**Bridge coordinate measuring machine for large castings**

**Who needs it and why**
- Suppliers of engine and gearbox castings check parts beside the production line. They now send large ones out and wait days.
- They compare several offers, and accept a machine only after a length test in their own room.

**What it must do**
- Measure automatically over a travel of 1,000 x 2,100 x 800 mm (across, along, up).
- Move at 300 mm/s along each axis.
- Carry work of up to 1,800 kg, held by the usual M8 clamping kits.
- Turn a probe and stylus of 0.1 kg in all to reach the top and all sides in one clamping.
- Length error to ISO 10360-2: at most 4 µm plus 4 µm per metre.

**Safety**
- From full speed, every axis stops within 30 mm of a stop command.
- Nothing may fall when power or air fails.

**Room and surroundings**
- Footprint: at most 1.8 x 3.5 m. Height: at most 3.2 m, below the crane.
- Mass without work: at most 4,000 kg, for an ordinary concrete floor that machine tools nearby shake.
- Air at 20 ± 2 °C, with some dust and oil mist.

**Supplies**
- Shop air at 6 to 8 bar; use at most 150 normal litres a minute.
- The controller is a separate product in its own cabinet. It supplies 48, 24, 12, 9 and 5 V DC, and the machine plugs into it.

**Volume and cost**
- 120 machines a year.
- Factory cost: at most 40,000 euros without the controller. Buyers weigh price against travel, so money goes first into what affects measurement.

The designer's answer:

**What the brief settles first**

The hard cases are a full table, a stop from 300 mm/s with the carriage at the far end of the bridge, and 2 K of temperature error. A stop in 25 mm means 0.3² / (2 x 0.025) = 1.8 m/s². I size the drives and guides for that.

**1. The bridge moves and the work stands still**

A fixed bridge with a moving table is stiffer. But a table at least 2,100 long that travels 2,100 needs over 4.2 m, and the room gives 3.5 m. It would also have to accelerate 1,800 kg. So the bridge travels. It weighs about 130 kg by estimate.

**2. A granite slab within the mass limit**

The table is 1,380 x 2,730 x 298 mm, with the Y guide, a dovetail, in the same stone. At 2,700 kg/m³ its 1.137 m³ weighs 3.07 t. A slab 400 thick would weigh 4.11 t and miss the mass limit alone.

It rests on four equal isolators. On three, an uneven floor couldn't twist it, but a full load centred more than about 300 mm outside the line between the front one and a rear one would tip it. On four, the common centre of table and work stays over 200 mm inside them, even with the work centred over a corner. A front isolator bears about 15 kN with a full table, or 28 kN with all the work over it, so all are 30 kN sizes. Two bolts under the longer front overhang catch it if work is set down hard. They stand 5 mm off the floor, since all the work over a front corner sinks it by about (28 - 9.5) / 7.5 = 2.5 mm.

The price is that the floor can twist the slab. The levelling screws take out its unevenness before calibration. If the floor then sinks 0.1 mm under one isolator of 7.5 kN/mm, the load on each changes by 7,500 x 0.1 / 4 = 190 N. Over the 1.12 m between isolators that is 210 N m, which twists the slab by about 1.5 µm per metre (granite at 24 GPa in shear), or 1.2 µm at 0.8 m above the guide.

The table top is only 465 above the floor. At a usual 900, the tower would reach 3,266 mm and miss the height limit.

**3. Air bearings, with one side guiding**

Rolling guides would bring friction and ball noise into the measurement. Instead, 27 air pads float the three slides.

- The foot wraps the dovetail on the right. Two pads carry it, and two on each flank guide it.
- The flanks lean 20°, so their preload also pulls the foot down: 4 x 730 N x sin 20° = 1,000 N.
- The outer leg has one pad on flat granite, so the two sides can't fight each other. With the carriage at the left it bears about 0.7 kN; the pad is estimated to carry 930 N at a 6 µm gap.

The price of one-sided guiding is yaw. Stopping with the carriage at the far left gives about 140 N m. Over the 470 mm between pads that is 300 N, against a preload of 730 N a pad.

The foot's six pads are stainless steel, to stay flat under the bridge; the others are aluminium. Each half of a pad has its own 0.2 mm jet and shallow grooves, so the pad rights itself and holds too little air to hammer.

**4. An aluminium beam, corrected for temperature**

The beam is a triangular 6063 extrusion of side 305 with 8 mm walls, about 39 kg. A solid granite beam of that section would weigh 0.040 m² x 1.384 m x 2,700 = 150 kg. The bridge would then need 241 x 1.8 = 434 N to stop, and the Y drive peaks at 330 N. Ceramic is light and stable, but the cost target rules it out.

Aluminium grows 23 µm per metre and kelvin: 46 µm over X at 2 K. Granite, beam and ram therefore each carry a temperature sensor, by which the controller corrects the scales.

A 6 mm web ties the beam's ridge to the rib bolted to the drive leg. Eight pads hold the carriage on the three faces. Two yokes 40 thick, the ram guide, a cross bar and the tower base close into one frame.

**5. Belts, and one drive used three times**

A 25 mm ball screw with 10 mm lead would turn at 1,800 rpm. Over the Y axis's 2.8 m, simply supported, it whirls at under 400. Steel-cord belts have no such limit, and tape scales with 0.1 µm readheads measure the slides themselves, so belt stretch doesn't enter the reading.

The three slides share the housing, 6:1 reduction and 20-tooth pulley, which keeps cost down.

| Axis | Motor | Rated force | Peak | Needed to stop |
|---|---|---|---|---|
| Y | 0.46 N m | 0.46 x 6 x 0.95 / 0.0159 = 165 N | 330 N | 130 x 1.8 = 234 N |
| X | 0.25 N m | 89 N | 178 N | about 35 x 1.8 = 63 N |
| Z | 0.25 N m | 89 N | 178 N | 6.6 x 1.8 = 12 N |

**6. A ram that weighs nothing and can't fall**

The ram is a 70 mm square extrusion, 1,242 long, with 4 mm walls. With the head it weighs 65 N. Held by the motor alone, that would take 73 % of its rated force and warm the tower beside the scale. A counterweight would add mass to the carriage.

A pneumatic cylinder inside the ram takes no extra height. Its ring area of 264 mm² at 0.245 MPa lifts 65 N. A spring-applied 2 N m brake on the pulley shaft holds 2 / 0.0159 = 126 N if the balance fails. X and Y are level and need none.

**7. Ends of travel**

Limit switches trip 25 mm before the stops on Y and 5 on X and Z. Hydraulic dampers end Y: the coasting bridge brings 0.5 x 130 x 0.3² = 5.9 J, and each takes 25 J. Rubber buffers end X and Z.

**8. Keeping dirt out and cables in**

Steel covers, strip brushes and a fixed fabric strip close the Y guideway. The strip passes between foot and drive leg, which is why these are two castings. Cables and hoses run through three energy chains, the drive leg, the beam's rear cell and the hollow ram. Eight M12 sockets take the controller's cables, except the pressure switch's, which plugs in at the air unit.

**How the pieces are made, at 120 a year**

- **Foot, drive leg, ram guide:** sand-cast A356. The volume pays for patterns but not dies. They have 1.2° of draft, and are stabilised before machining so that they keep their shape.
- **Beam and ram:** extruded, then milled, ground, hard anodised and lapped last. Money goes here because these faces guide the measurement.
- **Pads:** milled, ground and grooved, with lapping last.
- **Yokes, bars and tower base:** milled 6061. Dowels locate each yoke and the beam, one in a hole and one in a slot, so the pair can't bind.
- **Hood, tower cover and end caps:** 3 mm ABS, vacuum formed; injection moulds this large wouldn't pay back.
- **Guideway covers, chain tray, and chain, brake and hood brackets:** laser-cut sheet, bent where needed.
- **Bought:** granite to drawing, indexing head, probe, motors, belts, scales, chains, dampers, brake and pneumatics. The head turns in 5° steps, 180° each way about the vertical and from -115 to 90° at the wrist.

**Assembly and service**

1. Set the granite with its bonded inserts on the four pedestals, and level it.
2. Slide on the foot with air on. Wind in the sprung pads only once a guide is in place, here and on X and Z.
3. Fit the outer cover, end plates, dampers, Y drive and belt, then the inner cover and the drive leg.
4. On the bench, slide the carriage onto the beam; add its end plates, X drive and outer leg.
5. Lower the beam onto the drive leg and bolt it from above.
6. Lower in the ram with its balance cylinder; add tower top and Z belt.
7. Lay cables, fit the head, close the covers.

A plugged hole in the guideway cover and a hatch in the outer leg reach the pins that square and level the bridge.

**Check against the brief**

- **Travel:** met, 1,000 x 2,100 x 800 between switches. A plumb 25 mm stylus touches the bare table 11.5 mm before the lower switch, and can't reach the front row of inserts unless tilted.
- **Speed, 300 mm/s:** met by calculation; the motors turn at 3 x 60 x 6 = 1,080 rpm, and their rated power and torque (150 W, 0.46 N m on Y) give over 3,000.
- **1,800 kg:** met by calculation, over the corners too; an isolator bears at most about 28 kN of its 30 with all the work over it.
- **M8 clamping:** met; the table has 53 inserts with M8 x 1.25 threads, 25 deep.
- **Probe, 0.1 kg, top and all sides:** met for work up to about 790 x 1,890 mm. Larger work leaves no room beside it for the level probe, which reaches 103 mm from the ram's axis. It loads the wrist with 0.1 x 9.81 x 0.103 = 0.1 N m; the drive gives 0.6.
- **Length error:** not met yet under heavy work, and otherwise to be tested. 17.7 kN at mid-span sags the slab about 13 µm (granite at 60 GPa). The Y guide then leans inward by 3 x 13 / 1.86 = 21 µm per metre at each end, so 0.5 m above it a 1.86 m length errs by 2 x 21 x 0.5 = 21 µm; 4 + 4 x 1.86 = 11 µm are allowed. The controller must therefore correct this bend, and the twist under work that stands to one side, by the work's weight and the places of its supports. It needs maps taken with known weights on the table, which lengthens calibration. Neither is in the design yet, and without them this need is missed. A weight entered 10 % wrong leaves 0.1 x 21 = 2 µm, or 3 µm at 0.8 m above the guide. The bridge's first sway, estimated at 20 Hz, needs a tap test.
- **Air at 20 ± 2 °C:** to be tested, with the length test run at 18 and 22 °C. The sensors' 0.1 K leaves 2.3 µm per metre on X.
- **Stop within 30 mm:** to be tested. Braking takes 25 mm, and each 10 ms of delay adds 3, so the controller must start it within 16 ms.
- **Nothing falls:** met; the brake holds 126 N against 65 N.
- **Footprint and height:** met, 1,545 x 3,030 and 2,830 mm.
- **Mass:** met, about 3.3 t.
- **Air:** met by calculation. 54 jets pass at most 2.2 l/min each, about 120 in all, and the balance takes about 16 at full speed. The air unit brings the shop's 6 to 8 bar down to 5.
- **Supplies:** met; motors run on 48 V, the brake opens on 24 V and is held open on 9 V, the head takes 12 V, and sensors use 5 V.
- **Shaken floor:** to be tested; the isolators are elastomer, on which the table bounces at about 12 to 15 Hz, and the bridge's sway at about 20 Hz is the weak spot. There the empty table moves about 1 / ((20 / 15)² - 1) = 1.3 times as much as the floor. The floor's shaking must be measured before release; if it is strong near 20 Hz, the machine needs softer isolators or a stiffer bridge.
- **Dust and oil mist:** to be tested. The beam and the outer leg's track are open, and rely on escaping air and wiping. If that fails, they need bellows or wipers, which aren't in the model yet.
- **Factory cost:** not costed, so the 40,000 euros stay open until the bought parts are quoted and the made ones priced. The extruded beam, shared drives and formed covers serve it.

design.py (build123d, millimetres) builds the pieces and their assembly, and ends with product, the parts list, where each made piece names the folder of its shop programs. Part 1 of 5:

FILE: design.py
"""Moving-bridge coordinate measuring machine, 1000 x 2100 x 800 mm, on air bearings."""
import functools
import math
from collections import defaultdict, namedtuple

from build123d import *


# ---------------------------------------------------------------- sizes
TABLE_W, TABLE_L, TABLE_T, TABLE_TOP = 1380, 2730, 298, 465
RAIL_X, RAIL_W, RAIL_H, RAIL_LEAN = 1322, 110, 60, 20  # dovetail
INSERT_STEP, INSERT_FIRST = 150, (173, 62)
INSERT, BIG_INSERT = (16, 25, 8), (34, 45, 16)  # outside, length, thread
EPOXY_KEYS, KEY_DEPTH, LEAD_IN = ((-10, -7), (-18, -15)), 1, 0.5
TRACK_LINE, RECESS_D, RECESS_X, RECESS_Z = 80, 64, (210, 1067), -131
PEDESTAL_D, PEDESTAL_H = 148, 80
ISOLATOR_D, ISOLATOR_H = 160, 40
JACK, JACK_SEAT = (20, 70, 30, 12.5), (36, 3)  # thread, length, flats and head of the levelling screw; its seat in the isolator
WAY_IN, WAY_OUT, WAY_TOP, WAY_FLOOR, WAY_NOSE = -126, 144, 133, -56, 158  # housing, from the dovetail's middle
STRIP_X, STRIP_Z, STRIP_PULL, END_PLATE_T = (-90, 80), 128, 12, 10
FRONT_CAP_X, FRONT_CAP_DEPTH, REAR_CAP_DEPTH = -124, 173, 113
FOOT_Y, FOOT_HALF, DECK_HALF, FOOT_PAD_Y, DECK_Z, DECK_TOP = 1075, 250, 278, 235, 80, 100
LEG_HALF, LEG_Z, LEG_WALL, TOE_T, LEG_ROOF = 111, 135, 8, 18, 32
HATCH, HATCH_Z = (120, 160), (340, 850)
PIN_WINDOW, PIN_WINDOW_Z, SERVICE_HOLE_D = (64, 32), 54, 28  # to reach the pins that level and square the beam
NOSE_Y, NOSE_Z, BEAM_SIDE, BEAM_SLOPE, BEAM_WALL = 897, 1085, 305, 45, 8
BEAM_X, BEAM_L, BEAM_PLATE_T, BOLT_LINES, RIDGE_LINE, DUCT_LINE, BEAM_RIB = 4, 1384, 8, (130, 247), 156, 188, 23
BEAM_WEB, CORNER_LINE, RIDGE_BOLT_X, CORNER_BOLT_X = (139, 145), 261, (-97, 32), (-97, 52)  # the bolts stand far apart, beside the web and the rear wall
OUTER_LEG, OUTER_LEG_AT, OUTER_WALL, LEG_HEAD_T = (60, 188), (37, 1069), 4, 45
CARRIAGE_X, RAM_Y, GUIDE_TOP, GUIDE_H, GUIDE_HALF = 679, 863, 1304, 298, 60
YOKE_X, YOKE_T = (-77, 85), 40  # inner faces; the left yoke stands in, to leave the buffer its stroke
X_PAD_X, Z_PAD_Z, Z_PAD_X = (YOKE_X[0] - 9, YOKE_X[1] + 30), (-31, -271), 17
BASE_T, TONGUE_HALF, POST_X, POST_Y, POST, POST_L, TOP_T = 16, 44, 67, -13, (24, 50), 1022, 12
CROSS_BAR_Y, CROSS_BAR_H, HANGER_HALF, HANGER_TOP, HANGER_END, PRELOAD_BAR_T = (86, 136), 80, 34, 26, 327, 20
TOWER_HALF, TOWER_REAR, TOWER_DEPTH, TOWER_TOP, TOWER_STEP = 89, 93, 200, 1062, 6
HOOD_X, HOOD_FRONT, HOOD_REAR, HOOD_CHIN = (-153, 218), -130, 222, 76  # the right shoulder is the wider one: it covers the X belt's clamp
HOOD_FLOOR, HOOD_RAKE, HOOD_CREST, HOOD_TOP, SHOULDER_R, HOOD_CORNER, HOOD_EDGE = -303, 4, 174, 2, 430, 42, 14
RIGHT_CAP_SPACER, RIGHT_CAP_RIM, RIGHT_CAP_END = 120, 0.5, 136
RAM_W, RAM_L, RAM_END, RAM_CAP_T, ADAPTER_T = 70, 1242, 702, 12, 8
HEAD_W, HEAD_H, WRIST_DROP, SWIVEL_POSE, PROBE_DROP, PROBE_L, STYLUS_L, RUBY_D = 66, 33, 34, -45, 49, 28, 25, 3
Y_RANGE, X_RANGE, Z_RANGE = (-785, 1365), (-540, 470), (-540, 270)  # from stop to stop; 2100, 1000 and 800 lie between the limit switches
WALL, DRAFT = 3, 1.2  # formed covers; the draft also serves the castings
SLOPE, RAKE = math.tan(math.radians(DRAFT)), math.tan(math.radians(HOOD_RAKE))
SHEET, ARM_T, BEND, EDGE_BREAK = 2, 3, 1.5, 0.3  # inner bend radius in thicknesses
DOWEL_D, DOWEL_DEPTH, DOWEL_SLOT = 8, 11, (9.5, 8.02)  # of each pair, one dowel stands in a hole and one in a slot that points to it
AIR_GAP, PAD_ROOM, PORT_Y, SEAT_D, SEAT_DEPTH, JET_D, JET = 0.012, 20, 18, 12.5, 5, 0.2, (3, 1.5)
Stack = namedtuple("Stack", "discs series t free fitted newtons")  # disc springs, in two groups of thickness t that face each other
PRELOADS = {"Flank pad": Stack(4, "A", 1.4, 3.4, 3.16, 730), "Guide pad": Stack(2, "A", 0.7, 2, 1.74, 400),
            "Ram pad": Stack(2, "B", 0.5, 1.7, 1.4, 190), "Side pad": Stack(2, "B", 0.5, 1.7, 1.27, 250)}
PAD_SIZES = {"Carrying pad": (70, 100, 16), "Flank pad": (50, 100, 16), "Guide pad": (50, 80, 16), "Narrow pad": (26, 80, 16), "Ram pad": (30, 50, 12), "Side pad": (38, 54, 12)}
Y_PADS = ["Carrying pad", "Flank pad"]  # of steel, to stay flat under the bridge
REACHES = {"Short": 16, "Medium": 24, "Long": 44}  # from a pad's back to the outside of its wall
BELT_W, BELT_T, PULLEY_TEETH, WHEEL_TEETH, PINION_TEETH, MOTOR_OFFSET, DRIVE_H = 12, 1.6, 20, 84, 14, 80, 45
PULLEY_D, WHEEL_D, PINION_D, WHEEL_Z = 30.7, 79.45, 12.6, (57, 66.5)  # tip diameters of HTD 5M and 3M
BELT_BACK, IDLER_H, IDLER_GAP, BUFFER_L = PULLEY_D / 2 + BELT_T, 24, 5, 20
SHAFT_D, KEY, KEY_SEAT, CLAMP_TEETH, CLAMP_SQUEEZE, X_CLAMP_X = 12, (4, 12), 2.5, 14, 0.2, 165  # parallel keys to DIN 6885
Z_CLAMP_Z, CLAMP_SCREW_X = 47, 16  # the Z clamp stays under the idler while the buffer gives, and its screws clear of the arm's bend
CLAMP_L, DAMPER_STROKE, DAMPER_PROUD = 5 * CLAMP_TEETH, 25, FOOT_Y + Y_RANGE[0] - DECK_HALF
Y_BELT, X_BELT, Z_BELT = (-105, 60), (130, -8), (-20, 63)  # each loop's middle, across its run
Y_ARM_X, BELT_STRETCH = -66, 0.001  # the belts are cut short by what their tension stretches them
CHAIN, SMALL_CHAIN, CHAIN_WALL, CHAIN_TIE = (36, 24), (28, 16), 1.5, 15
BOARD, BOARD_HOLES, BOARD_LIFT = (44, 90, 1.6), [(x, y) for x in (-17, 17) for y in (-40, 40)], 8
PLATE, PLATE_PITCH, STUD_D, STUD_L, STANDOFF_OD, WORK_LIFT = (660, 400, 20), 20, 6, 6, 12, 110  # modular fixture, M6
CLAMP_POST_L, CLAMP_ROD, FINGER_L, FINGER_DROP = 85, (6, 80), 68, 8
WORK_X, WORK_DEPTH, WORK_H, WORK_LUG, WATER_PORT = (-102, 110), 110, 398, 16, (16, 56, 22, 42)
CYLINDER_PITCH, FIRST_CYLINDER, CAM_X, WELL_D, WORK_TURN = 84, 68, 54, 30, -60
X, Y, Z = Vector(1, 0, 0), Vector(0, 1, 0), Vector(0, 0, 1)
SIDES = (-1, 1)


# ---------------------------------------------------------------- features
Bore = namedtuple("Bore", "at d depth kind pitch through")
COARSE = {2: 0.4, 3: 0.5, 4: 0.7, 5: 0.8, 6: 1, 8: 1.25, 16: 2, 20: 2.5}
CLEAR = {3: 3.4, 4: 4.5, 5: 5.5, 6: 6.6, 8: 9}
PLANES = {"x": Plane.YZ, "y": Plane.XZ, "z": Plane.XY}
CUT = Mode.SUBTRACT
hole_table = []


def piece(make):
    """Keeps the table of a piece's holes and threads with its solid."""
    @functools.wraps(make)
    def build(*sizes):
        hole_table.clear()
        part = make(*sizes)
        part.bores = list(hole_table)
        return part
    return build


def spot(at, out=Z, across=None):
    """A place on a face: its z points out of the material."""
    return Plane(origin=at, x_dir=across or (Y if abs(out.X) > 0.9 else X), z_dir=out).location


def seen(frame, places):
    return [frame.inverse() * at for at in places]


def block(x0, x1, y0, y1, z0, z1, mode=Mode.ADD, at=Pos()):
    with Locations(at * Pos((x0 + x1) / 2, (y0 + y1) / 2, (z0 + z1) / 2)):
        Box(abs(x1 - x0), abs(y1 - y0), abs(z1 - z0), mode=mode)


def rod(d, z0, z1, places=(Pos(),), mode=Mode.ADD):
    with Locations(*[at * Pos(0, 0, (z0 + z1) / 2) for at in places]):
        Cylinder(d / 2, z1 - z0, mode=mode)


def outline(points, radius=0, inset=0):
    """A closed sketch. A point in a list of its own is the middle of an arc; a third number rounds that corner."""
    flat = [c[0] if isinstance(c, list) else c for c in points]
    if sum(a[0] * b[1] - a[1] * b[0] for a, b in zip(flat, flat[1:] + flat[:1])) < 0:
        points = points[::-1]
    with BuildSketch(mode=Mode.PRIVATE) as sketch:
        with BuildLine():
            for a, b, c in zip(points, points[1:] + points[:1], points[2:] + points[:2]):
                if isinstance(b, list):
                    ThreePointArc(a[:2], b[0], c[:2])
                elif not isinstance(a, list):
                    Line(a[:2], b[:2])
        make_face()
        if inset:
            offset(amount=-inset, kind=Kind.INTERSECTION)
        for corner in points:
            if not isinstance(corner, list) and (r := corner[2] if len(corner) > 2 else radius):
                fillet(sketch.vertices().sort_by_distance((*corner[:2], 0))[0], r)
    return sketch.sketch


def rect(u0, u1, v0, v1):
    return [(u0, v0), (u1, v0), (u1, v1), (u0, v1)]


def centred(w, h):
    return rect(-w / 2, w / 2, -h / 2, h / 2)


def hexagon(flats):
    return [(flats / math.sqrt(3) * math.cos(k * math.pi / 3), flats / math.sqrt(3) * math.sin(k * math.pi / 3)) for k in range(6)]


def prism(axis, points, start, end, radius=0, mode=Mode.ADD, inset=0, taper=0):
    """Extrudes an outline in (y, z), (x, z) or (x, y) along the remaining axis."""
    along = {"x": X, "y": Y, "z": Z}[axis]
    face = (Pos(along * start) * (PLANES[axis] * outline(points, radius, inset))).face()
    way = along * math.copysign(1, end - start)
    return extrude(face if face.normal_at().dot(way) > 0 else -face, abs(end - start), taper=taper, mode=mode)


def turned(points, mode=Mode.ADD):
    """Revolves an outline in (radius, z)."""
    revolve(Plane.XZ * outline(points), Axis.Z, mode=mode)


def drilled(places, d, depth, through=True, kind="drill"):
    rod(d, -depth, 0, places, CUT)
    hole_table.extend(Bore(at, d, depth, kind, 0, through) for at in places)


def tapped(places, d, depth, through=False, pitch=None):
    pitch = pitch or COARSE[d]
    rod(d, -depth, 0, places, CUT)
    if not through:
        rod(d - pitch, -depth - 2 * pitch, 0, places, CUT)
    hole_table.extend(Bore(at, d, depth, "tap", pitch, through) for at in places)


def threaded(d, z0, z1, pitch=None):
    """An outside thread on the piece's z axis."""
    hole_table.append(Bore(Pos(0, 0, z1), d, z1 - z0, "male", pitch or COARSE[d], False))


def folded(axis, line, t, start, end):
    """Bent sheet: line is the middle of its section."""
    points = [Vector(*p) for p in line]
    ways = [(b - a).normalized() for a, b in zip(points, points[1:])]
    faces = []
    for side in SIDES:
        face = []
        for p, a, b in zip(points, ways[:1] + ways, ways + ways[-1:]):
            q, turn = p + Z.cross(a + b) * (side * t / 2 / (1 + a.dot(b))), a.cross(b).Z
            face.append((q.X, q.Y, t * (BEND + (turn * side < 0)) if abs(turn) > 1e-6 else 0))
        faces.append(face)
    prism(axis, faces[0] + faces[1][::-1], start, end)


def deburred(sheet):
    """Breaks the cut edges of a bent sheet, on both its faces."""
    rim = [f for f in sheet.faces() if 2 * f.area / f.outer_wire().length < SHEET]
    chamfer([e for f in rim for e in f.edges() if abs(e.length - SHEET) > 0.01], EDGE_BREAK)


def dowel_slot(pair):
    """The outline of the slot for the second of two dowels."""
    hole, slot = pair
    with BuildSketch(mode=Mode.PRIVATE) as sketch:
        SlotOverall(*DOWEL_SLOT)
    return spot(slot.position, Plane(slot).z_dir, hole.position - slot.position) * sketch.sketch


def dowel_seats(pair):
    drilled(pair[:1], DOWEL_D, DOWEL_DEPTH, False, "ream")
    extrude(dowel_slot(pair), -DOWEL_DEPTH, mode=CUT)


fasteners = defaultdict(list)


class Screws:
    """One screwed joint: places under the heads, in each of the frames; grip is what they clamp."""

    def __init__(self, size, grip, places, *frames):
        self.size, self.grip, self.local = size, grip, places
        self.d, self.length = (int(v) for v in size.split("M")[1].split("x"))
        self.places = [frame * at for frame in frames for at in places]
        self.first = len(fasteners[size])
        fasteners[size] += self.places

    def within(self, frame):
        return seen(frame, self.places) if frame else self.local

    def clear(self, frame=None, skip=0, depth=None):
        drilled([at * Pos(0, 0, -skip) for at in self.within(frame)], CLEAR[self.d], depth or self.grip - skip)

    def tap(self, frame=None, through=0):
        depth = through or math.ceil(self.length - self.grip + 1.5 * COARSE[self.d])
        tapped([at * Pos(0, 0, -self.grip) for at in self.within(frame)], self.d, depth, bool(through))

    def sink(self, depth, frame=None):
        drilled([at * Pos(0, 0, depth) for at in self.within(frame)], 2 * self.d, depth, False, "counterbore")


def lowered(places, by):
    return [at * Pos(0, 0, -by) for at in places]


def flipped(places):
    return [at * Rot(180, 0, 0) for at in places]


# ---------------------------------------------------------------- frames
TABLE = Pos(0, 0, TABLE_TOP)
WAY = TABLE * Pos(RAIL_X, 0, 0)
WAY_REAR = WAY * Pos(0, TABLE_L, 0)
FOOT = WAY * Pos(0, FOOT_Y, 0)
OUTER = TABLE * Pos(*OUTER_LEG_AT, 0)
BEAM = TABLE * Pos(BEAM_X, NOSE_Y, NOSE_Z)
BEAM_END = BEAM * Pos(BEAM_L, 0, 0)
SADDLE = TABLE * Pos(CARRIAGE_X, NOSE_Y, NOSE_Z)
CARRIAGE = TABLE * Pos(CARRIAGE_X, RAM_Y, GUIDE_TOP)
CROWN = CARRIAGE * Pos(0, 0, BASE_T + POST_L)
RAM = TABLE * Pos(CARRIAGE_X, RAM_Y, RAM_END)
RAM_TOP = RAM * Pos(0, 0, RAM_L)
HEAD = RAM * Pos(0, 0, -ADAPTER_T)
SWIVEL = HEAD * Pos(0, 0, -HEAD_H) * Rot(0, 0, SWIVEL_POSE)
WRIST = SWIVEL * Pos(0, 0, -WRIST_DROP)
PROBE = WRIST * Pos(0, 0, -PROBE_DROP)
STYLUS = PROBE * Pos(0, 0, -PROBE_L)
YOKES = [SADDLE * Pos(x + s * YOKE_T / 2, 0, 0) for s, x in zip(SIDES, YOKE_X)]
POSTS = [CARRIAGE * Pos(s * POST_X, POST_Y, BASE_T) for s in SIDES]


def on_front(x, u, n=0):
    """Places on the beam's three faces: u from the nose (on the rear face from the ridge), n above the face."""
    return Rot(BEAM_SLOPE, 0, 0) * Pos(x, u, n)


def on_under(x, u, n=0):
    return Rot(BEAM_SLOPE + 120, 0, 0) * Pos(x, -u, n)


def on_rear(x, u, n=0):
    return on_front(0, BEAM_SIDE) * Rot(-120, 0, 0) * Pos(x, u, n)


def front(u, n=0):
    return tuple(on_front(0, u, n).position)[1:]


def under(u, n=0):
    return tuple(on_under(0, u, n).position)[1:]


def rear(u, n=0):
    return tuple(on_rear(0, u, n).position)[1:]


def in_carriage(corner):
    """A corner of the beam's section, measured from the ram's axis and the top of its guide."""
    return corner[0] + NOSE_Y - RAM_Y, corner[1] + NOSE_Z - GUIDE_TOP


def soffit(y, n=0):
    """Height over the table of a plane n under the beam's lower face."""
    lean = math.radians(60 - BEAM_SLOPE)
    return NOSE_Z - (y - NOSE_Y) * math.tan(lean) - n / math.cos(lean)


# Supports: four alike, so that work over a corner can't tip the table. Two bolts stand 5 off the floor, to catch the front overhang.
# Each levelling screw stands head up in its pedestal and turns freely in the greased seat of its isolator: 2.5 a turn.
PEDESTALS = [Pos(x, y) for y in (620, 2478) for x in (129, TABLE_W - 129)]
ANTI_TIP = [TABLE * spot((x, 520, -TABLE_T), -Z) for x in (260, TABLE_W - 260)]

# Air bearings. A pad's z leaves the guide; its y points to the air fitting. The ball pins have hexagon ends. The fixed ones
# square the floating machine: X to Y through the outer cover's plugged hole, the beam's level through the outer leg's window, Z from the front and
# the right with the hood off. The sprung ones stay backed off while a guide goes in, with air on; then they are wound in to the preload and locked
Pad = namedtuple("Pad", "at size pin reach sprung")
FLANK_Z = 35
FLANK_X = RAIL_W / 2 - (RAIL_H - FLANK_Z) * math.tan(math.radians(RAIL_LEAN))


def on_flank(side, y, across=0, n=0):
    return Pos(side * FLANK_X, y, FLANK_Z) * Rot(0, side * (90 + RAIL_LEAN), 0) * Pos(across, 0, n)


def pad(at, size, pin, sprung=False, reach=None):
    return Pad(at * Pos(0, 0, AIR_GAP), size, pin, (reach or REACHES[pin]) - AIR_GAP, sprung)


def back(p):
    return p.at * Pos(0, 0, PAD_SIZES[p.size][2])


TOP_PADS = [pad(FOOT * Pos(0, e * FOOT_PAD_Y, RAIL_H) * Rot(0, 0, 90 + 90 * e), "Carrying pad", "Medium") for e in SIDES]
FLANK_PADS = [pad(FOOT * on_flank(s, e * FOOT_PAD_Y) * Rot(0, 0, 90 + 90 * e), "Flank pad", "Medium", s < 0) for s in SIDES for e in SIDES]
OUTER_PAD = pad(OUTER, "Guide pad", "Medium")
YOKE_PADS = [[pad(SADDLE * face(x, u) * Rot(0, 0, 90), size, pin)
              for face, u, size, pin in ((on_under, 38, "Guide pad", "Short"), (on_front, 24, "Narrow pad", "Long"), (on_front, 215, "Guide pad", "Medium"))] for x in X_PAD_X]
REAR_PADS = [pad(SADDLE * on_rear(x, 50) * Rot(0, 0, 90 * s), "Guide pad", "Medium", True) for s, x in zip(SIDES, X_PAD_X)]
RAM_PADS = [pad(CARRIAGE * Rot(0, 0, turn) * spot((x, -RAM_W / 2, z), -Y, -X), "Ram pad" if x else "Side pad", "Short", turn >= 180, 13)
            for z in Z_PAD_Z for turn, x in ((0, -Z_PAD_X), (0, Z_PAD_X), (90, 0), (180, -Z_PAD_X), (180, Z_PAD_X), (270, 0))]
PADS = [*TOP_PADS, *FLANK_PADS, OUTER_PAD, *YOKE_PADS[0], *YOKE_PADS[1], *REAR_PADS, *RAM_PADS]

# Drives: z along the shaft, y away from the mounting face, x toward the motor.
UPHILL = on_front(0, 1).position
OUTWARD = on_front(0, 0, 1).position
DRIVES = [WAY_REAR * spot((Y_BELT[0], END_PLATE_T + DRIVE_H, Y_BELT[1]), X, -Z),
          BEAM_END * spot(on_front(BEAM_PLATE_T + DRIVE_H, *X_BELT).position, -UPHILL, -OUTWARD),
          CARRIAGE * spot((*Z_BELT, BASE_T + DRIVE_H), X, Y)]
IDLERS = [WAY * spot((Y_BELT[0], -END_PLATE_T - IDLER_H, Y_BELT[1]), -X, -Z),
          BEAM * spot(on_front(IDLER_H, *X_BELT).position, -UPHILL, OUTWARD),
          CROWN * spot((*Z_BELT, -IDLER_H), -X, -Y)]
MOTORS = [at * Pos(MOTOR_OFFSET, 0, 39) for at in DRIVES]
SPANS = [(a.position - b.position).length for a, b in zip(DRIVES, IDLERS)]
BELTS = [DRIVES[0] * Rot(0, 0, 180), DRIVES[1] * Rot(0, 0, 180), DRIVES[2]]
CLAMPS = [FOOT * spot((Y_BELT[0], 0, Y_BELT[1] + BELT_BACK), Z, Y),
          SADDLE * on_front(X_CLAMP_X, X_BELT[0], X_BELT[1] + BELT_BACK),
          RAM_TOP * spot((Z_BELT[0], Z_BELT[1] - BELT_BACK, Z_CLAMP_Z), -Y, Z)]
BRAKE = DRIVES[2] * Pos(0, 0, -42)
SPINDLES = [at * Rot(0, 0, 90) for at in DRIVES]  # x toward the keys
KEY_Z, BRAKE_KEY_Z, KEY_TOP = (0, 56), -21, SHAFT_D / 2 - KEY_SEAT + KEY[0]
KEYS = [*[at * Pos(0, 0, z) for at in SPINDLES for z in KEY_Z], SPINDLES[2] * Pos(0, 0, BRAKE_KEY_Z)]
HUB_SCREWS = [spot((KEY_TOP + 5, 0, z), X) for z in (0, 53)]
PINION_SCREW = spot((0, 7, 13), Y)
CYLINDER = RAM_TOP * Pos(11, 6, 0)
FLOATING_JOINT = CROWN * Pos(11, 6, 0)
RAM_DUCT, RAM_EAR = (-14, -13), (12, 54)
DAMPERS = [at * spot((0, 0, (DECK_Z + DECK_TOP) / 2), way) for at, way in ((WAY, Y), (WAY_REAR, -Y))]
BUFFERS = [BEAM * spot((0, *rear(80, 30)), X), BEAM_END * spot((0, *rear(80, 30)), -X),
           RAM_TOP * spot((*RAM_EAR, 0), -Z), RAM_TOP * Pos(*RAM_EAR, RAM_CAP_T)]

# Scales, readheads, limit switches and their magnets: x along the travel, z away from the guide.
X_SCALE_U, X_READ_X = 72, -10
SCALE_ENDS = [(a - 30, b + over) for (a, b), over in zip((Y_RANGE, X_RANGE, Z_RANGE), (30, 70, 30))]
READHEADS = [FOOT * spot((-42, 90, RAIL_H), Z, -Y), SADDLE * on_under(X_READ_X, X_SCALE_U), CARRIAGE * spot((RAM_W / 2, -24, 60), X, Z)]
SCALES = [Pos(way * sum(ends) / 2) * at for at, way, ends in zip(READHEADS, (Y, X, -Z), SCALE_ENDS)]
SCALE_CLAMP = Pos(SCALE_ENDS[1][1], 0, 0) * READHEADS[1]
SWITCHES = [*[FOOT * spot((42, 10 + e * 110, RAIL_H), Z, Y * -e) for e in SIDES],
            *[SADDLE * on_rear(s * 100, 96) * Rot(0, 0, 90 + 90 * s) for s in SIDES],
            *[RAM_TOP * spot((RAM_W / 2, 0, RAM_CAP_T / 2 + end), X, Z * -e) for e, end in zip(SIDES, Z_RANGE)]]
MAGNET_SEAT, Y_LEAD = (8.2, 4), DAMPER_STROKE - 5  # a switch trips 5 before its magnet
MAGNET_ROW, MAGNET_PITCH = 3, 14  # a row keeps each Y switch tripped through its damper's whole stroke
Y_MAGNETS = [Pos(0, end + e * (k * MAGNET_PITCH - Y_LEAD), 0) * at for k in range(MAGNET_ROW) for at, end, e in zip(SWITCHES[:2], Y_RANGE, SIDES)]
X_MAGNETS = [Pos(end, 0, 0) * at for at, end in zip(SWITCHES[2:4], X_RANGE)]
Z_MAGNET = RAM_TOP * spot((RAM_W / 2, 0, RAM_CAP_T / 2), X)
MAGNETS = [*Y_MAGNETS, *X_MAGNETS, Z_MAGNET]

# Each scale grows with its guide, so granite, beam and ram each carry a sensor, by which the controller corrects to 20 C
SENSOR = (24, 10, 6)
THERMOMETERS = [TABLE * spot((TABLE_W, 2380, -11), X), BEAM * on_under(BEAM_L - 220, 214, -BEAM_WALL) * Rot(180, 0, 0), RAM_TOP * spot((4 - RAM_W / 2, -6, -300), X, Z)]

# Energy chains: from the fixed end, x toward the bend, z toward the moving run.
Chain = namedtuple("Chain", "at section radius fixed moving")
CHAIN_X, CHAIN_Y, TRAY_FLOOR, TRAY_BACK = 118, 324, 89, 348
CHAINS = [Chain(WAY * spot((CHAIN_X, 1245, WAY_FLOOR + SHEET + 12), Z, -Y), CHAIN, 54, 710, 420),
          Chain(BEAM * spot((620, CHAIN_Y, TRAY_FLOOR + 12), Z, -X), CHAIN, 47, 280, 298),
          Chain(CARRIAGE * spot((-45, -56, 540), X, -Z), SMALL_CHAIN, 43, 170, 304)]


def chain_end(chain, moving, along):
    """On the face that a chain's end is screwed to, with z toward the chain; the small chain's moving end lies on its inner face."""
    half = chain.section[1] / 2
    if not moving:
        return chain.at * Pos(along, 0, -half)
    end = chain.at * Pos(chain.fixed - chain.moving + along, 0, 2 * chain.radius)
    return end * Pos(0, 0, -half) if chain.section == SMALL_CHAIN else end * Pos(0, 0, half) * Rot(180, 0, 0)


# Boards, air parts and sockets
SERVICE_T = 6
SERVICE_X, BACK_Y = LEG_WALL - LEG_HALF + SERVICE_T, TOWER_REAR - SHEET
BOARDS = [FOOT * spot((SERVICE_X, 0, 270), X, Z), *[CARRIAGE * spot((56, BACK_Y, z), -Y) for z in (230, 380)]]
BOARD_POSTS = [at * Pos(*p) for at in BOARDS for p in BOARD_HOLES]
MANIFOLDS = [FOOT * Pos(0, 0, DECK_TOP), FOOT * spot((SERVICE_X, 0, 385), X), CARRIAGE * spot((0, -GUIDE_HALF, -140), -Y)]
PORTS = [spot((-30, 0, 10), -X), spot((30, 0, 10), X), *[spot((x, 10 * e, 10), Y * e) for e in SIDES for x in (-12, 12)]]
PORT_USE = [(0, 6, 4, 4, 4, 4), (6, 6, 0, 6, 4, 0), (4, 6, 4, 4, 4, 0)]  # hose size at each port; 0 is a plug
AIR_UNIT = TABLE * spot((TABLE_W, 1835, -170), X)
SHELF = CARRIAGE * Pos(0, HOOD_FRONT, HOOD_FLOOR) * Rot(-HOOD_RAKE, 0, 0) * Pos(0, 0, WALL + 65)
REGULATOR = SHELF * Pos(0, 18, ARM_T)
SOCKETS = [WAY * spot((CHAIN_X, 2285 + 50 * k, WAY_FLOOR), -Z) for k in range(8)]
SOCKET_COPIES = ["Power socket-1", "Power socket-2", *[f"Signal socket-{k + 1}" for k in range(5)], "Power socket-3"]
GROMMET = WAY * Pos(CHAIN_X - 20, 1925, WAY_FLOOR + SHEET)
SERVICE_HOLE = WAY * spot((WAY_OUT, 1675, 0), X)

# ---------------------------------------------------------------- screwed joints
# Set screws, the screws of the drives and belt clamps, the buffers and the cylinder's nose go in with medium threadlocker.
CAP, BUTTON = "ISO4762 M", "ISO7380 M"
COVER_SCREW_Y = range(125, TABLE_L, 620)
INNER_COVER_SCREWS = Screws(BUTTON + "8x16", SHEET, [Pos(-94, y, SHEET) for y in COVER_SCREW_Y], WAY)
OUTER_COVER_SCREWS = Screws(BUTTON + "8x16", SHEET, [spot((TABLE_W - RAIL_X + SHEET, y, -34), X) for y in COVER_SCREW_Y], WAY)
FRONT_PLATE_SCREWS = Screws(CAP + "8x25", END_PLATE_T, [spot((0, -END_PLATE_T, z), -Y) for z in (-20, 35)], WAY)
REAR_PLATE_SCREWS = Screws(CAP + "8x25", END_PLATE_T, [spot((0, END_PLATE_T, z), Y) for z in (-20, 35)], WAY_REAR)
AIR_UNIT_SCREWS = Screws(BUTTON + "8x16", 3, [Pos(x, 45, 3) for x in (-25, 25)], AIR_UNIT)
SHELF_SCREWS = Screws(CAP + "5x10", SHEET, [spot((x, -END_PLATE_T - SHEET, 111), -Y) for x in (-50, 50)], WAY)
STRIP_CLAMPS = [WAY * Pos(sum(STRIP_X) / 2, y, STRIP_Z + 1) for y in (6 - WAY_NOSE, TABLE_L + END_PLATE_T / 2)]
STRIP_SCREWS = [Screws(BUTTON + "4x10", SHEET + 1, [Pos(x, 0, SHEET) for x in range(-70, 71, 35)], at) for at in STRIP_CLAMPS]
STRIP_NUTS = flipped(lowered(STRIP_SCREWS[0].places, 2 * SHEET + 1))
SKIDS = [FOOT * Pos(sum(STRIP_X) / 2, e * (DECK_HALF - 12), DECK_TOP) for e in SIDES]
SKID_SCREWS = Screws(CAP + "4x20", 12, [Pos(s * 55, 0, 12) for s in SIDES], *SKIDS)
FRONT_CAP_SCREWS = Screws(BUTTON + "5x10", WALL, [spot((x, 5 - FRONT_CAP_DEPTH, 23), -Y) for x in (-58, 64)], WAY)
FRONT_CAP_SIDE = Screws(BUTTON + "4x10", WALL + 0.1, [spot((FRONT_CAP_X - 0.1, -82, 77), -X)], WAY)
REAR_CAP_SCREWS = Screws(BUTTON + "5x10", WALL, [spot((x, END_PLATE_T + REAR_CAP_DEPTH - 5, 105), Y) for x in (-140, 100)], WAY_REAR)
TOE_BOLTS = Screws(CAP + "8x35", TOE_T, [Pos(s * 100, e * y, LEG_Z + TOE_T) for s in SIDES for e in SIDES for y in (218, 238)], FOOT)
BEAM_BOLTS = [Screws(CAP + "8x40", BEAM_RIB, flipped([on_under(RAIL_X - BEAM_X + x, u, -BEAM_RIB) for x in pair]), BEAM)  # driven from above, through the beam
              for u, pair in ((RIDGE_LINE, RIDGE_BOLT_X), (CORNER_LINE, CORNER_BOLT_X))]
BEAM_DOWELS = [BEAM * on_under(RAIL_X - BEAM_X - 40, u) for u in BOLT_LINES]
COWLS = [FOOT * Pos(0, -414, LEG_Z), FOOT * Pos(0, 296, LEG_Z) * Rot(0, 0, 180)]
COWL_BARS = [FOOT * Rot(0, 0, turn) * Pos(0, -FOOT_HALF, LEG_Z) for turn in (0, 180)]
COWL_SCREWS = Screws(CAP + "4x20", 12, [spot((x, -12, 9), -Y) for x in (-25, 25)], *COWL_BARS)
HATCHES = [FOOT * spot((LEG_HALF, 0, z), X) for z in HATCH_Z]
HATCH_SCREWS = Screws(BUTTON + "4x8", SHEET, [Pos(s * 69, e * 80, SHEET) for s in SIDES for e in SIDES], *HATCHES)
SERVICE_SCREWS = Screws(BUTTON + "4x12", LEG_WALL, [spot((-LEG_HALF, y, 175), -X) for y in (-160, 117)], FOOT)
LEG_HEAD_BOLTS = Screws(CAP + "8x60", LEG_HEAD_T, [on_under(OUTER_LEG_AT[0] - BEAM_X + 4, u, LEG_HEAD_T) for u in BOLT_LINES], BEAM)
LEG_TOP_SCREWS = Screws(BUTTON + "8x16", OUTER_WALL, [spot((OUTER_LEG[0] / 2, y, round(soffit(OUTER_LEG_AT[1] + y, 22))), X) for y in (-72, -25, 35, 76)], OUTER)
SHOE_SCREWS = Screws(BUTTON + "8x16", OUTER_WALL, [spot((OUTER_LEG[0] / 2, y, 30), X) for y in (-65, 65)], OUTER)
PIN_HATCH = OUTER * spot((OUTER_LEG[0] / 2, 0, PIN_WINDOW_Z), X)
PIN_HATCH_SCREWS = Screws(BUTTON + "4x6", SHEET, [Pos(s * 40, 0, SHEET) for s in SIDES], PIN_HATCH)
BEAM_BOSSES = [(27, 7), (208, 187), under(247, -11)]
BEAM_END_SCREWS = [Screws(CAP + "8x25", BEAM_PLATE_T, [spot((s * BEAM_PLATE_T, *p), X * s) for p in BEAM_BOSSES], at) for s, at in zip(SIDES, (BEAM, BEAM_END))]
COVER_BOSSES = [front(52, 26), front(148, 27)]
COVER_END_X = -BEAM_PLATE_T - SHEET
BELT_COVER_SCREWS = [Screws(BUTTON + "4x10", SHEET, [spot((COVER_END_X, *p), -X) for p in COVER_BOSSES], BEAM),
                     Screws(CAP + "4x16", BEAM_PLATE_T, [spot((BEAM_PLATE_T, *p), X) for p in COVER_BOSSES], BEAM_END)]
COVER_END_SCREWS = Screws(BUTTON + "4x8", SHEET, [spot((COVER_END_X, *front(u, -7)), -X) for u in (58, 126)], BEAM)
TRAY_SCREWS = [Screws(BUTTON + "4x10", SHEET, [spot((s * BEAM_PLATE_T / 2, TRAY_BACK + SHEET, z), Y) for z in (115, 185)], at) for s, at in zip(SIDES, (BEAM, BEAM_END))]
LEFT_CAP_SCREWS = Screws(BUTTON + "5x10", WALL, [spot((-BEAM_PLATE_T - WALL - 8, *p), -X) for p in ((251, 187), (81, 54), (267, -38))], BEAM)
RIGHT_CAP_SCREWS = Screws(BUTTON + "5x10", WALL, [spot((BEAM_PLATE_T + WALL + RIGHT_CAP_SPACER, *p), X) for p in ((251, 185), (48, 13), (267, -38))], BEAM_END)
YOKE_BOLTS, CROSS_BAR_BOLTS = ([Screws(CAP + "8x55", YOKE_T, [spot((x + s * YOKE_T, *p), X * s) for p in pair], SADDLE) for s, x in zip(SIDES, YOKE_X)]
                               for pair in (((-50, -16), (-50, 30)), ((63, 151), (89, 152))))
YOKE_DOWELS = [[SADDLE * spot((x, y, 7), X * s) for y in (-61, -39)] for s, x in zip(SIDES, YOKE_X)]
YOKE_SEATS = [flipped(seen(frame, pair)) for frame, pair in zip(YOKES, YOKE_DOWELS)]
TIE_BAR_SCREWS = [Screws(CAP + "5x16", 6, [on_under(x + s * 27, X_SCALE_U, 38)], SADDLE) for s, x in zip(SIDES, YOKE_X)]
BASE_SCREWS = Screws(CAP + "6x30", BASE_T, [Pos(s * x, y, BASE_T) for s in SIDES for x, y in ((42, -55), (55, 42))], CARRIAGE)
TONGUE_SCREWS = Screws(CAP + "6x60", 46, [spot((s * 35, y, -46), -Z) for s in SIDES for y in (97, 125)], CARRIAGE)
HANGER_SCREWS = Screws(CAP + "8x55", 40, [spot((s * 18, CROSS_BAR_Y[1] - 40, z), -Y) for s in SIDES for z in (-18, -60)], CARRIAGE)
BAR_SCREWS = Screws(CAP + "8x35", PRELOAD_BAR_T, flipped([on_rear(s * 20, 58, PAD_ROOM) for s in SIDES]), SADDLE)
POST_FOOT_SCREWS = Screws(CAP + "6x30", BASE_T, [spot((0, e * 19, -BASE_T), -Z) for e in SIDES], *POSTS)
POST_TOP_SCREWS = Screws(CAP + "6x25", TOP_T, [Pos(0, e * 19, POST_L + TOP_T) for e in SIDES], *POSTS)
BACK_FOOT_SCREWS = Screws(BUTTON + "4x10", SHEET, [spot((s * 74.5, TOWER_REAR, BASE_T / 2), Y) for s in SIDES], CARRIAGE)
BACK_TOP_SCREWS = Screws(BUTTON + "4x10", SHEET, [spot((s * 66, TOWER_REAR, TOP_T / 2), Y) for s in SIDES], CROWN)
TOWER_SCREWS = Screws(BUTTON + "5x10", WALL, [Pos(s * TOWER_HALF, TOWER_REAR, 115 + 302 * k) * Rot(0, 0, -s * DRAFT) * spot((0, -12, 0), X * s) for s in SIDES for k in range(3)], CARRIAGE)
HOOD_BRACKET_SCREWS = Screws(CAP + "5x10", ARM_T, [spot((s * 28, -GUIDE_HALF - ARM_T, -215), -Y) for s in SIDES], CARRIAGE)
HOOD_SCREWS = Screws(BUTTON + "5x10", WALL, [spot((s * 40, y, -65 - WALL), -Z) for s in SIDES for y in (19, 43)], SHELF)
TAIL_TOP = HANGER_TOP + 25 + WALL
TAIL_SCREWS = Screws(BUTTON + "5x10", WALL, [Pos(-26, y, TAIL_TOP) for y in (245, 278)], CARRIAGE)
RAM_BOSSES = [(s * 28, e * 28) for s in SIDES for e in SIDES]
RAM_CAP_SCREWS = Screws(CAP + "5x16", 6, [Pos(*p, 6) for p in RAM_BOSSES], RAM_TOP)
ADAPTER_SCREWS = Screws(BUTTON + "4x10", 4, [spot((x, RAM_W / 2, 8), Y) for x in (-12, 12)], RAM)
HEAD_SCREWS = Screws(CAP + "3x30", 24, [Pos(s * 16, e * 16, 16) for s in SIDES for e in SIDES], RAM)
HOUSING_HOLES = [spot((x, -DRIVE_H, 28), -Y) for x in (8, 34)]
HOUSING_SCREWS = [Screws(CAP + size, t, [at * Pos(0, 0, t) for at in HOUSING_HOLES], frame) for frame, size, t in zip(DRIVES, ("6x20", "6x20", "6x30"), (END_PLATE_T, BEAM_PLATE_T, BASE_T))]
MOTOR_SCREWS = Screws(CAP + "4x16", 8, [Rot(0, 0, 45 + 90 * k) * Pos(20, 0, 8) for k in range(4)], *MOTORS)
IDLER_BOLTS = Screws(CAP + "6x35", 23.2, [Pos(0, 0, 6.2)], *IDLERS)
# Two screws draw each idler block toward its plate, 4 either way, to 310 N (Y) or 180 N a strand. A set screw behind them keeps it square and tracks the belt.
# All three are turned from outside the plate, with the cap off.
BLOCK_FOOT, IDLER_WALLS = IDLER_H - IDLER_GAP, (12, BEAM_PLATE_T, TOP_T)
BLOCK_HOLES = [spot((s * 9, BLOCK_FOOT, -23), Y) for s in SIDES]
BLOCK_SCREWS = [Screws(BUTTON + size, t + IDLER_GAP, lowered(BLOCK_HOLES, -t - IDLER_GAP), frame) for frame, size, t in zip(IDLERS, ("5x30", "5x25", "5x30"), IDLER_WALLS)]
TRACKING_SCREWS = [at * spot((0, BLOCK_FOOT, -41), Y) for at in IDLERS]  # at their tips
IDLER_BRACKET_SCREWS = Screws(CAP + "6x70", 61, [spot((-39, -END_PLATE_T - 61, Y_BELT[1] + e * 8), -Y) for e in SIDES], WAY)
CLAMP_SCREWS = [Screws(BUTTON + "4x8", ARM_T, [Pos(s * CLAMP_SCREW_X, e * 10.5, ARM_T) for s in SIDES for e in SIDES], at) for at in CLAMPS]
ARM_SCREWS = [Screws(CAP + "5x12", ARM_T, [spot((Y_ARM_X, e * 11, DECK_Z - ARM_T), -Z) for e in SIDES], FOOT),
              Screws(CAP + "5x12", ARM_T, flipped([on_front(s * 22, 208, X_BELT[1] + BELT_BACK) for s in SIDES]), SADDLE),
              Screws(CAP + "4x10", ARM_T, [Pos(x, y, RAM_CAP_T + ARM_T) for x, y in ((-28, 16), (-15, 28))], RAM_TOP)]
BRAKE_SCREWS = Screws(CAP + "3x8", ARM_T, [Rot(0, 0, 90 + 120 * k) * spot((18, 0, -ARM_T), -Z) for k in range(3)], BRAKE)
BRAKE_FOOT_SCREWS = Screws(CAP + "4x10", ARM_T, [Pos(-76, y, BASE_T + ARM_T) for y in (46, 62)], CARRIAGE)
READHEAD_HOLES = [Pos(x, 0, PAD_ROOM) for x in (-14, 14)]
READHEAD_SCREWS = [Screws(CAP + size, t, lowered(READHEAD_HOLES, -t), at) for at, size, t in zip(READHEADS, ("3x25", "3x25", "3x30"), (20, 18, POST[0]))]
SENSOR_SCREW = Screws(CAP + "3x12", BEAM_WALL, [spot((-SENSOR[0] / 4, 0, -BEAM_WALL), -Z)], THERMOMETERS[1])  # draws the beam's sensor onto the wall, on thermal paste
SWITCH_SCREWS = [Screws(CAP + "3x12", 7, [spot((x, 0, PAD_ROOM - 7), -Z) for x in (10, 18)], *SWITCHES[k:k + 2]) for k in (0, 2, 4)]
CHAIN_SCREWS = [[Screws(BUTTON + "3x8", CHAIN_WALL, [Pos(0, s * (c.section[0] / 2 - 5), CHAIN_WALL) for s in SIDES], chain_end(c, moving, 8)) for moving in (0, 1)] for c in CHAINS]
CHAIN_NUTS = [[flipped(lowered(s.places, CHAIN_WALL + SHEET)) for s in ends] for ends in CHAIN_SCREWS]
CHAIN_BRACKET_SCREWS = [Screws(CAP + "5x10", SHEET, [spot((66, y, DECK_Z - SHEET), -Z) for y in (-130, -102)], FOOT),
                        Screws(CAP + "4x10", SHEET, [spot((x, HANGER_END + SHEET, -28), Y) for x in (-27, -12)], CARRIAGE),
                        Screws(CAP + "4x10", SHEET, [Pos(x, y, RAM_CAP_T + SHEET) for x, y in ((14, -29), (21, -17))], RAM_TOP),
                        Screws(BUTTON + "4x8", SHEET, [spot((SHEET + POST[0] / 2 - POST_X, POST_Y - 19, z), X) for z in (530, 556)], CARRIAGE)]
BOARD_SCREWS = Screws(CAP + "3x6", BOARD[2], [Pos(*p, BOARD_LIFT + BOARD[2]) for p in BOARD_HOLES], *BOARDS)
MANIFOLD_SCREWS = [Screws(CAP + "3x25", 20, [Pos(s * 22, s * 6.5, 20) for s in SIDES], at) for at in MANIFOLDS]
REGULATOR_SCREWS = Screws(CAP + "4x10", ARM_T, [spot((s * 12, 0, -ARM_T), -Z) for s in SIDES], REGULATOR)

# Hexagon spacers under the covers, by length
SPACERS = {length: lowered(s.places, WALL + length) for length, s in ((155, FRONT_CAP_SCREWS), (105, REAR_CAP_SCREWS), (8, LEFT_CAP_SCREWS), (RIGHT_CAP_SPACER, RIGHT_CAP_SCREWS), (65, HOOD_SCREWS), (25, TAIL_SCREWS))}
SIDE_SPACER_L = 70
SIDE_SPACER = lowered(FRONT_CAP_SIDE.places, FRONT_CAP_SIDE.grip + SIDE_SPACER_L)

INSERTS = [*[TABLE * Pos(INSERT_FIRST[0] + i * INSERT_STEP, INSERT_FIRST[1] + j * INSERT_STEP, -0.2) for j in range(15) for i in range(7) if (i + j) % 2 == 0],
           *[at for s in (INNER_COVER_SCREWS, OUTER_COVER_SCREWS, FRONT_PLATE_SCREWS, REAR_PLATE_SCREWS, AIR_UNIT_SCREWS) for at in lowered(s.places, s.grip)]]
BIG_INSERTS = [*[TABLE * Pos(x, 2452, -0.2) for x in (190, 1076)], *ANTI_TIP]

# Tie mounts: x along the bundle, and the bundle's diameter
WEB_X, INNER_X, POST_BACK = WAY_OUT - SHEET, LEG_HALF - LEG_WALL, POST_Y + POST[1] / 2
TIES = {
    "s3": ("Outer cover-1", WAY * spot((WEB_X, 2405, 5), -X), 10), "s2": ("Outer cover-1", WAY * spot((WEB_X, 2305, 5), -X), 14),
    "s1": ("Outer cover-1", WAY * spot((WEB_X, 2205, 5), -X), 18), "s0": ("Outer cover-1", WAY * spot((WEB_X, 1835, -10), -X), 19),
    "s": ("Outer cover-1", chain_end(CHAINS[0], 0, -300), 19), "y0": ("Outer cover-1", chain_end(CHAINS[0], 0, -CHAIN_TIE), 19),
    "plate": ("Rear plate-1", WAY_REAR * spot((10, END_PLATE_T, -42), Y), 8),
    "y1": ("Y chain bracket-1", chain_end(CHAINS[0], 1, -CHAIN_TIE), 19),
    "leg1": ("Drive leg-1", FOOT * spot((INNER_X, -40, 215), -X, Z), 19), "leg2": ("Drive leg-1", FOOT * spot((INNER_X, -8, 728), -X, Z), 18),
    "leg3": ("Drive leg-1", FOOT * spot((INNER_X, 30, 170), -X, Z), 7),
    "deck": ("Foot-1", FOOT * spot((70, 10, DECK_Z), -Z), 7),
    "t1": ("Chain tray-1", chain_end(CHAINS[1], 0, -610), 16), "t2": ("Chain tray-1", chain_end(CHAINS[1], 0, -310), 16),
    "x0": ("Chain tray-1", chain_end(CHAINS[1], 0, -CHAIN_TIE), 16), "x1": ("X chain bracket-1", chain_end(CHAINS[1], 1, -CHAIN_TIE), 16),
    "tail": ("Hanger-1", CARRIAGE * spot((10, 275, HANGER_TOP), Z, Y), 16),
    "edge_l": ("Hanger-1", CARRIAGE * spot((-HANGER_HALF, 245, 8), -X), 4), "edge_r": ("Hanger-1", CARRIAGE * spot((HANGER_HALF, 245, 8), X), 5),
    "r1": ("Right post-1", CARRIAGE * spot((POST_X - 5, POST_BACK, 130), Y, Z), 10), "r2": ("Right post-1", CARRIAGE * spot((POST_X, POST_BACK, 290), Y, Z), 6),
    "r3": ("Right post-1", CARRIAGE * spot((POST_X - POST[0] / 2, -24, 112), -X, Z), 4), "r0": ("Tower base-1", CARRIAGE * spot((61, 80, BASE_T), Z, Y), 11),
    **{f"r{4 + k}": ("Right post-1", CARRIAGE * spot((POST_X, POST_BACK, 780 - 140 * k), Y, Z), 3) for k in range(3)},
    **{f"yoke{k}": ("Right yoke-1", SADDLE * spot((YOKE_X[1], *at), -X, along), bundle)
       for k, at, along, bundle in ((1, under(30, 26), on_under(0, 1).position, 4), (2, front(20, 40), Z, 4), (3, front(100, 68), UPHILL, 6))},
    "l0": ("Tower base-1", CARRIAGE * spot((-72, 76, 0), -Z, Y), 5),
    **{f"l{1 + k}": ("Left post-1", CARRIAGE * spot((-POST_X - 3, POST_BACK - POST[1], 70 + 145 * k), -Y, Z), 10) for k in range(4)},
    "z0": ("Z chain anchor-1", chain_end(CHAINS[2], 0, -CHAIN_TIE), 10), "z1": ("Z chain bracket-1", chain_end(CHAINS[2], 1, -CHAIN_TIE), 10),
}

# The work stands on four posts, and three clamps hold it down: two by its lugs, one by the floor of its water port.
FIXTURE = TABLE * Pos(590, 840, PLATE[2]) * Rot(0, 0, -65)
WORK = TABLE * Pos(472, 704, PLATE[2] + WORK_LIFT) * Rot(0, 0, WORK_TURN)
WORK_POSTS = [FIXTURE * Pos(*hole) for hole in ((-60, -170), (60, -150), (160, -90), (0, -70))]
WORK_CLAMPS = [FIXTURE * Pos(x, y) * Rot(0, 0, turn) for x, y, turn in ((-40, -190, 98), (240, -170, 141), (240, -90, 198))]
FINGERS = [at * Pos(0, 0, WORK_LIFT + ledge + FINGER_DROP) for at, ledge in zip(WORK_CLAMPS, (WORK_LUG, WORK_LUG, WATER_PORT[2]))]

# ---------------------------------------------------------------- table and guideway
@piece
def make_granite_table():
    waist = RAIL_W / 2 - RAIL_H * math.tan(math.radians(RAIL_LEAN))
    with BuildPart() as p:
        block(0, TABLE_W, 0, TABLE_L, -TABLE_T, 0)
        chamfer(p.edges().filter_by(Axis.Y) + p.edges().filter_by(Axis.Z), 2)
        prism("y", [(RAIL_X - waist, 0), (RAIL_X + waist, 0), (RAIL_X + RAIL_W / 2, RAIL_H), (RAIL_X - RAIL_W / 2, RAIL_H)], 0, TABLE_L)
        chamfer([e for e in p.edges() if e.center().Y < 0.1 and e.center().Z > 1], 2 * LEAD_IN)  # leads the foot's pads on
        block(TRACK_LINE - 1, TRACK_LINE + 1, 0, TABLE_L, -1, 0, CUT)  # parts the outer leg's track from the work area
        rod(RECESS_D, -120, 0, [spot((x, y, RECESS_Z), out) for x in RECESS_X for y, out in ((0, -Y), (TABLE_L, Y))], CUT)
        for places, (d, length, _) in ((INSERTS, INSERT), (BIG_INSERTS, BIG_INSERT)):
            rod(d + 0.2, -length, 1, seen(TABLE, places), CUT)
        drilled(seen(TABLE, Y_MAGNETS), *MAGNET_SEAT, False, "counterbore")
    return p.part


def insert(d, length, thread):
    with BuildPart() as p:
        rod(d, -length, 0)
        chamfer(p.edges().filter_by(GeomType.CIRCLE), LEAD_IN)
        for key in EPOXY_KEYS:
            turned(rect(d / 2 - KEY_DEPTH, d / 2, *key), CUT)
        tapped([Pos()], thread, length, True)
    return p.part


@piece
def make_table_insert():
    return insert(*INSERT)  # M8 x 1.25 takes the usual clamping kits


@piece
def make_lifting_insert():
    return insert(*BIG_INSERT)


PEDESTAL_HOLLOW = [(0, 0), (0, 26), (36, 26, 8), (54, 0)]


def pedestal_casting(stock=0):
    with BuildPart() as p:
        turned([(0, 0), (PEDESTAL_D / 2, 0), [(62, 45)], (36, PEDESTAL_H), (35, PEDESTAL_H + 3), (0, PEDESTAL_H + 3)])
        block(-50, 50, -50, 50, PEDESTAL_H + stock, PEDESTAL_H + 9, CUT)
    return p.part


@piece
def make_pedestal():
    with BuildPart() as p:
        add(pedestal_casting())
        turned(PEDESTAL_HOLLOW, CUT)
        tapped([Pos(0, 0, PEDESTAL_H)], 20, PEDESTAL_H - 26, True)
    return p.part


INNER_COVER = ("y", [(WAY_IN + 41, 1), (WAY_IN + 1, 1), (WAY_IN + 1, WAY_TOP - 1), (WAY_IN + 14, WAY_TOP - 1)], SHEET, 0, TABLE_L)
OUTER_COVER = ("y", [(WAY_OUT - 30, WAY_TOP - 1), (WAY_OUT - 1, WAY_TOP - 1), (WAY_OUT - 1, WAY_FLOOR + 1), (TABLE_W - RAIL_X + 1, WAY_FLOOR + 1), (TABLE_W - RAIL_X + 1, -20)], SHEET, -WAY_NOSE, TABLE_L)
STRIP_SHELF = ("x", [(-END_PLATE_T - 1, 103), (-END_PLATE_T - 1, STRIP_Z - 1), (-WAY_NOSE, STRIP_Z - 1)], SHEET, -118, 112)  # also keeps fingers from the idler


@piece
def make_inner_cover():
    with BuildPart() as p:
        folded(*INNER_COVER)
        deburred(p)
        INNER_COVER_SCREWS.clear()
    return p.part


@piece
def make_outer_cover():
    with BuildPart() as p:
        folded(*OUTER_COVER)
        drilled([spot((WAY_OUT, at.position.Y, at.position.Z), X) for at in OUTER_COVER_SCREWS.local], 16, SHEET)  # for the driver
        deburred(p)
        OUTER_COVER_SCREWS.clear()
        drilled(seen(WAY, SOCKETS), 16.2, SHEET)
        drilled(seen(WAY, [GROMMET]), 20, SHEET)
        drilled(seen(WAY, [SERVICE_HOLE]), SERVICE_HOLE_D, SHEET)
        CHAIN_SCREWS[0][0].clear(WAY, CHAIN_WALL, SHEET)
    return p.part


@piece
def make_front_plate():
    left = Y_BELT[0] + 10
    with BuildPart() as p:
        prism("y", [(left, -8), (-20, -36), (40, -36), (54, -8), (136, -8), (136, STRIP_Z), (left, STRIP_Z)], -END_PLATE_T, 0, 6)
        FRONT_PLATE_SCREWS.clear()
        IDLER_BRACKET_SCREWS.tap(through=END_PLATE_T)
        SHELF_SCREWS.tap(through=END_PLATE_T)
        tapped(seen(WAY, SPACERS[155]), 5, END_PLATE_T, True)
        tapped(seen(WAY, DAMPERS[:1]), 14, END_PLATE_T, True, 1.5)
    return p.part


@piece
def make_rear_plate():
    with BuildPart() as p:
        prism("y", rect(-182, WAY_OUT, WAY_FLOOR - 6, STRIP_Z), 0, END_PLATE_T, 4)
        prism("y", rect(Y_BELT[0] - 10, Y_BELT[0] + 10, Y_BELT[1] - 24, Y_BELT[1] + 24), 0, END_PLATE_T, 6, CUT)
        REAR_PLATE_SCREWS.clear()
        HOUSING_SCREWS[0].clear(WAY_REAR)
        STRIP_SCREWS[1].tap(WAY_REAR)
        drilled([spot((CHAIN_X, END_PLATE_T, -5), Y)], 32, END_PLATE_T, kind="mill")
        tapped(seen(WAY_REAR, SPACERS[105]), 5, END_PLATE_T, True)
        tapped(seen(WAY_REAR, DAMPERS[1:]), 14, END_PLATE_T, True, 1.5)
    return p.part


@piece
def make_strip_shelf():
    with BuildPart() as p:
        folded(*STRIP_SHELF)
        SHELF_SCREWS.clear()
        STRIP_SCREWS[0].clear(WAY, SHEET + 1, SHEET)
    return p.part


@piece
def make_cover_strip():
    with BuildPart() as p:
        block(*STRIP_X, -WAY_NOSE, TABLE_L + END_PLATE_T, STRIP_Z, STRIP_Z + 1)
        STRIP_SCREWS[1].clear(WAY, SHEET)
        with BuildSketch(Plane.XY.offset(STRIP_Z)):  # slots, to pull it taut over the foot
            with Locations(*[(at.position.X, at.position.Y + STRIP_PULL / 2) for at in seen(WAY, STRIP_NUTS)]):
                SlotCenterToCenter(STRIP_PULL, CLEAR[4], 90)
        extrude(amount=1, mode=CUT)
    return p.part
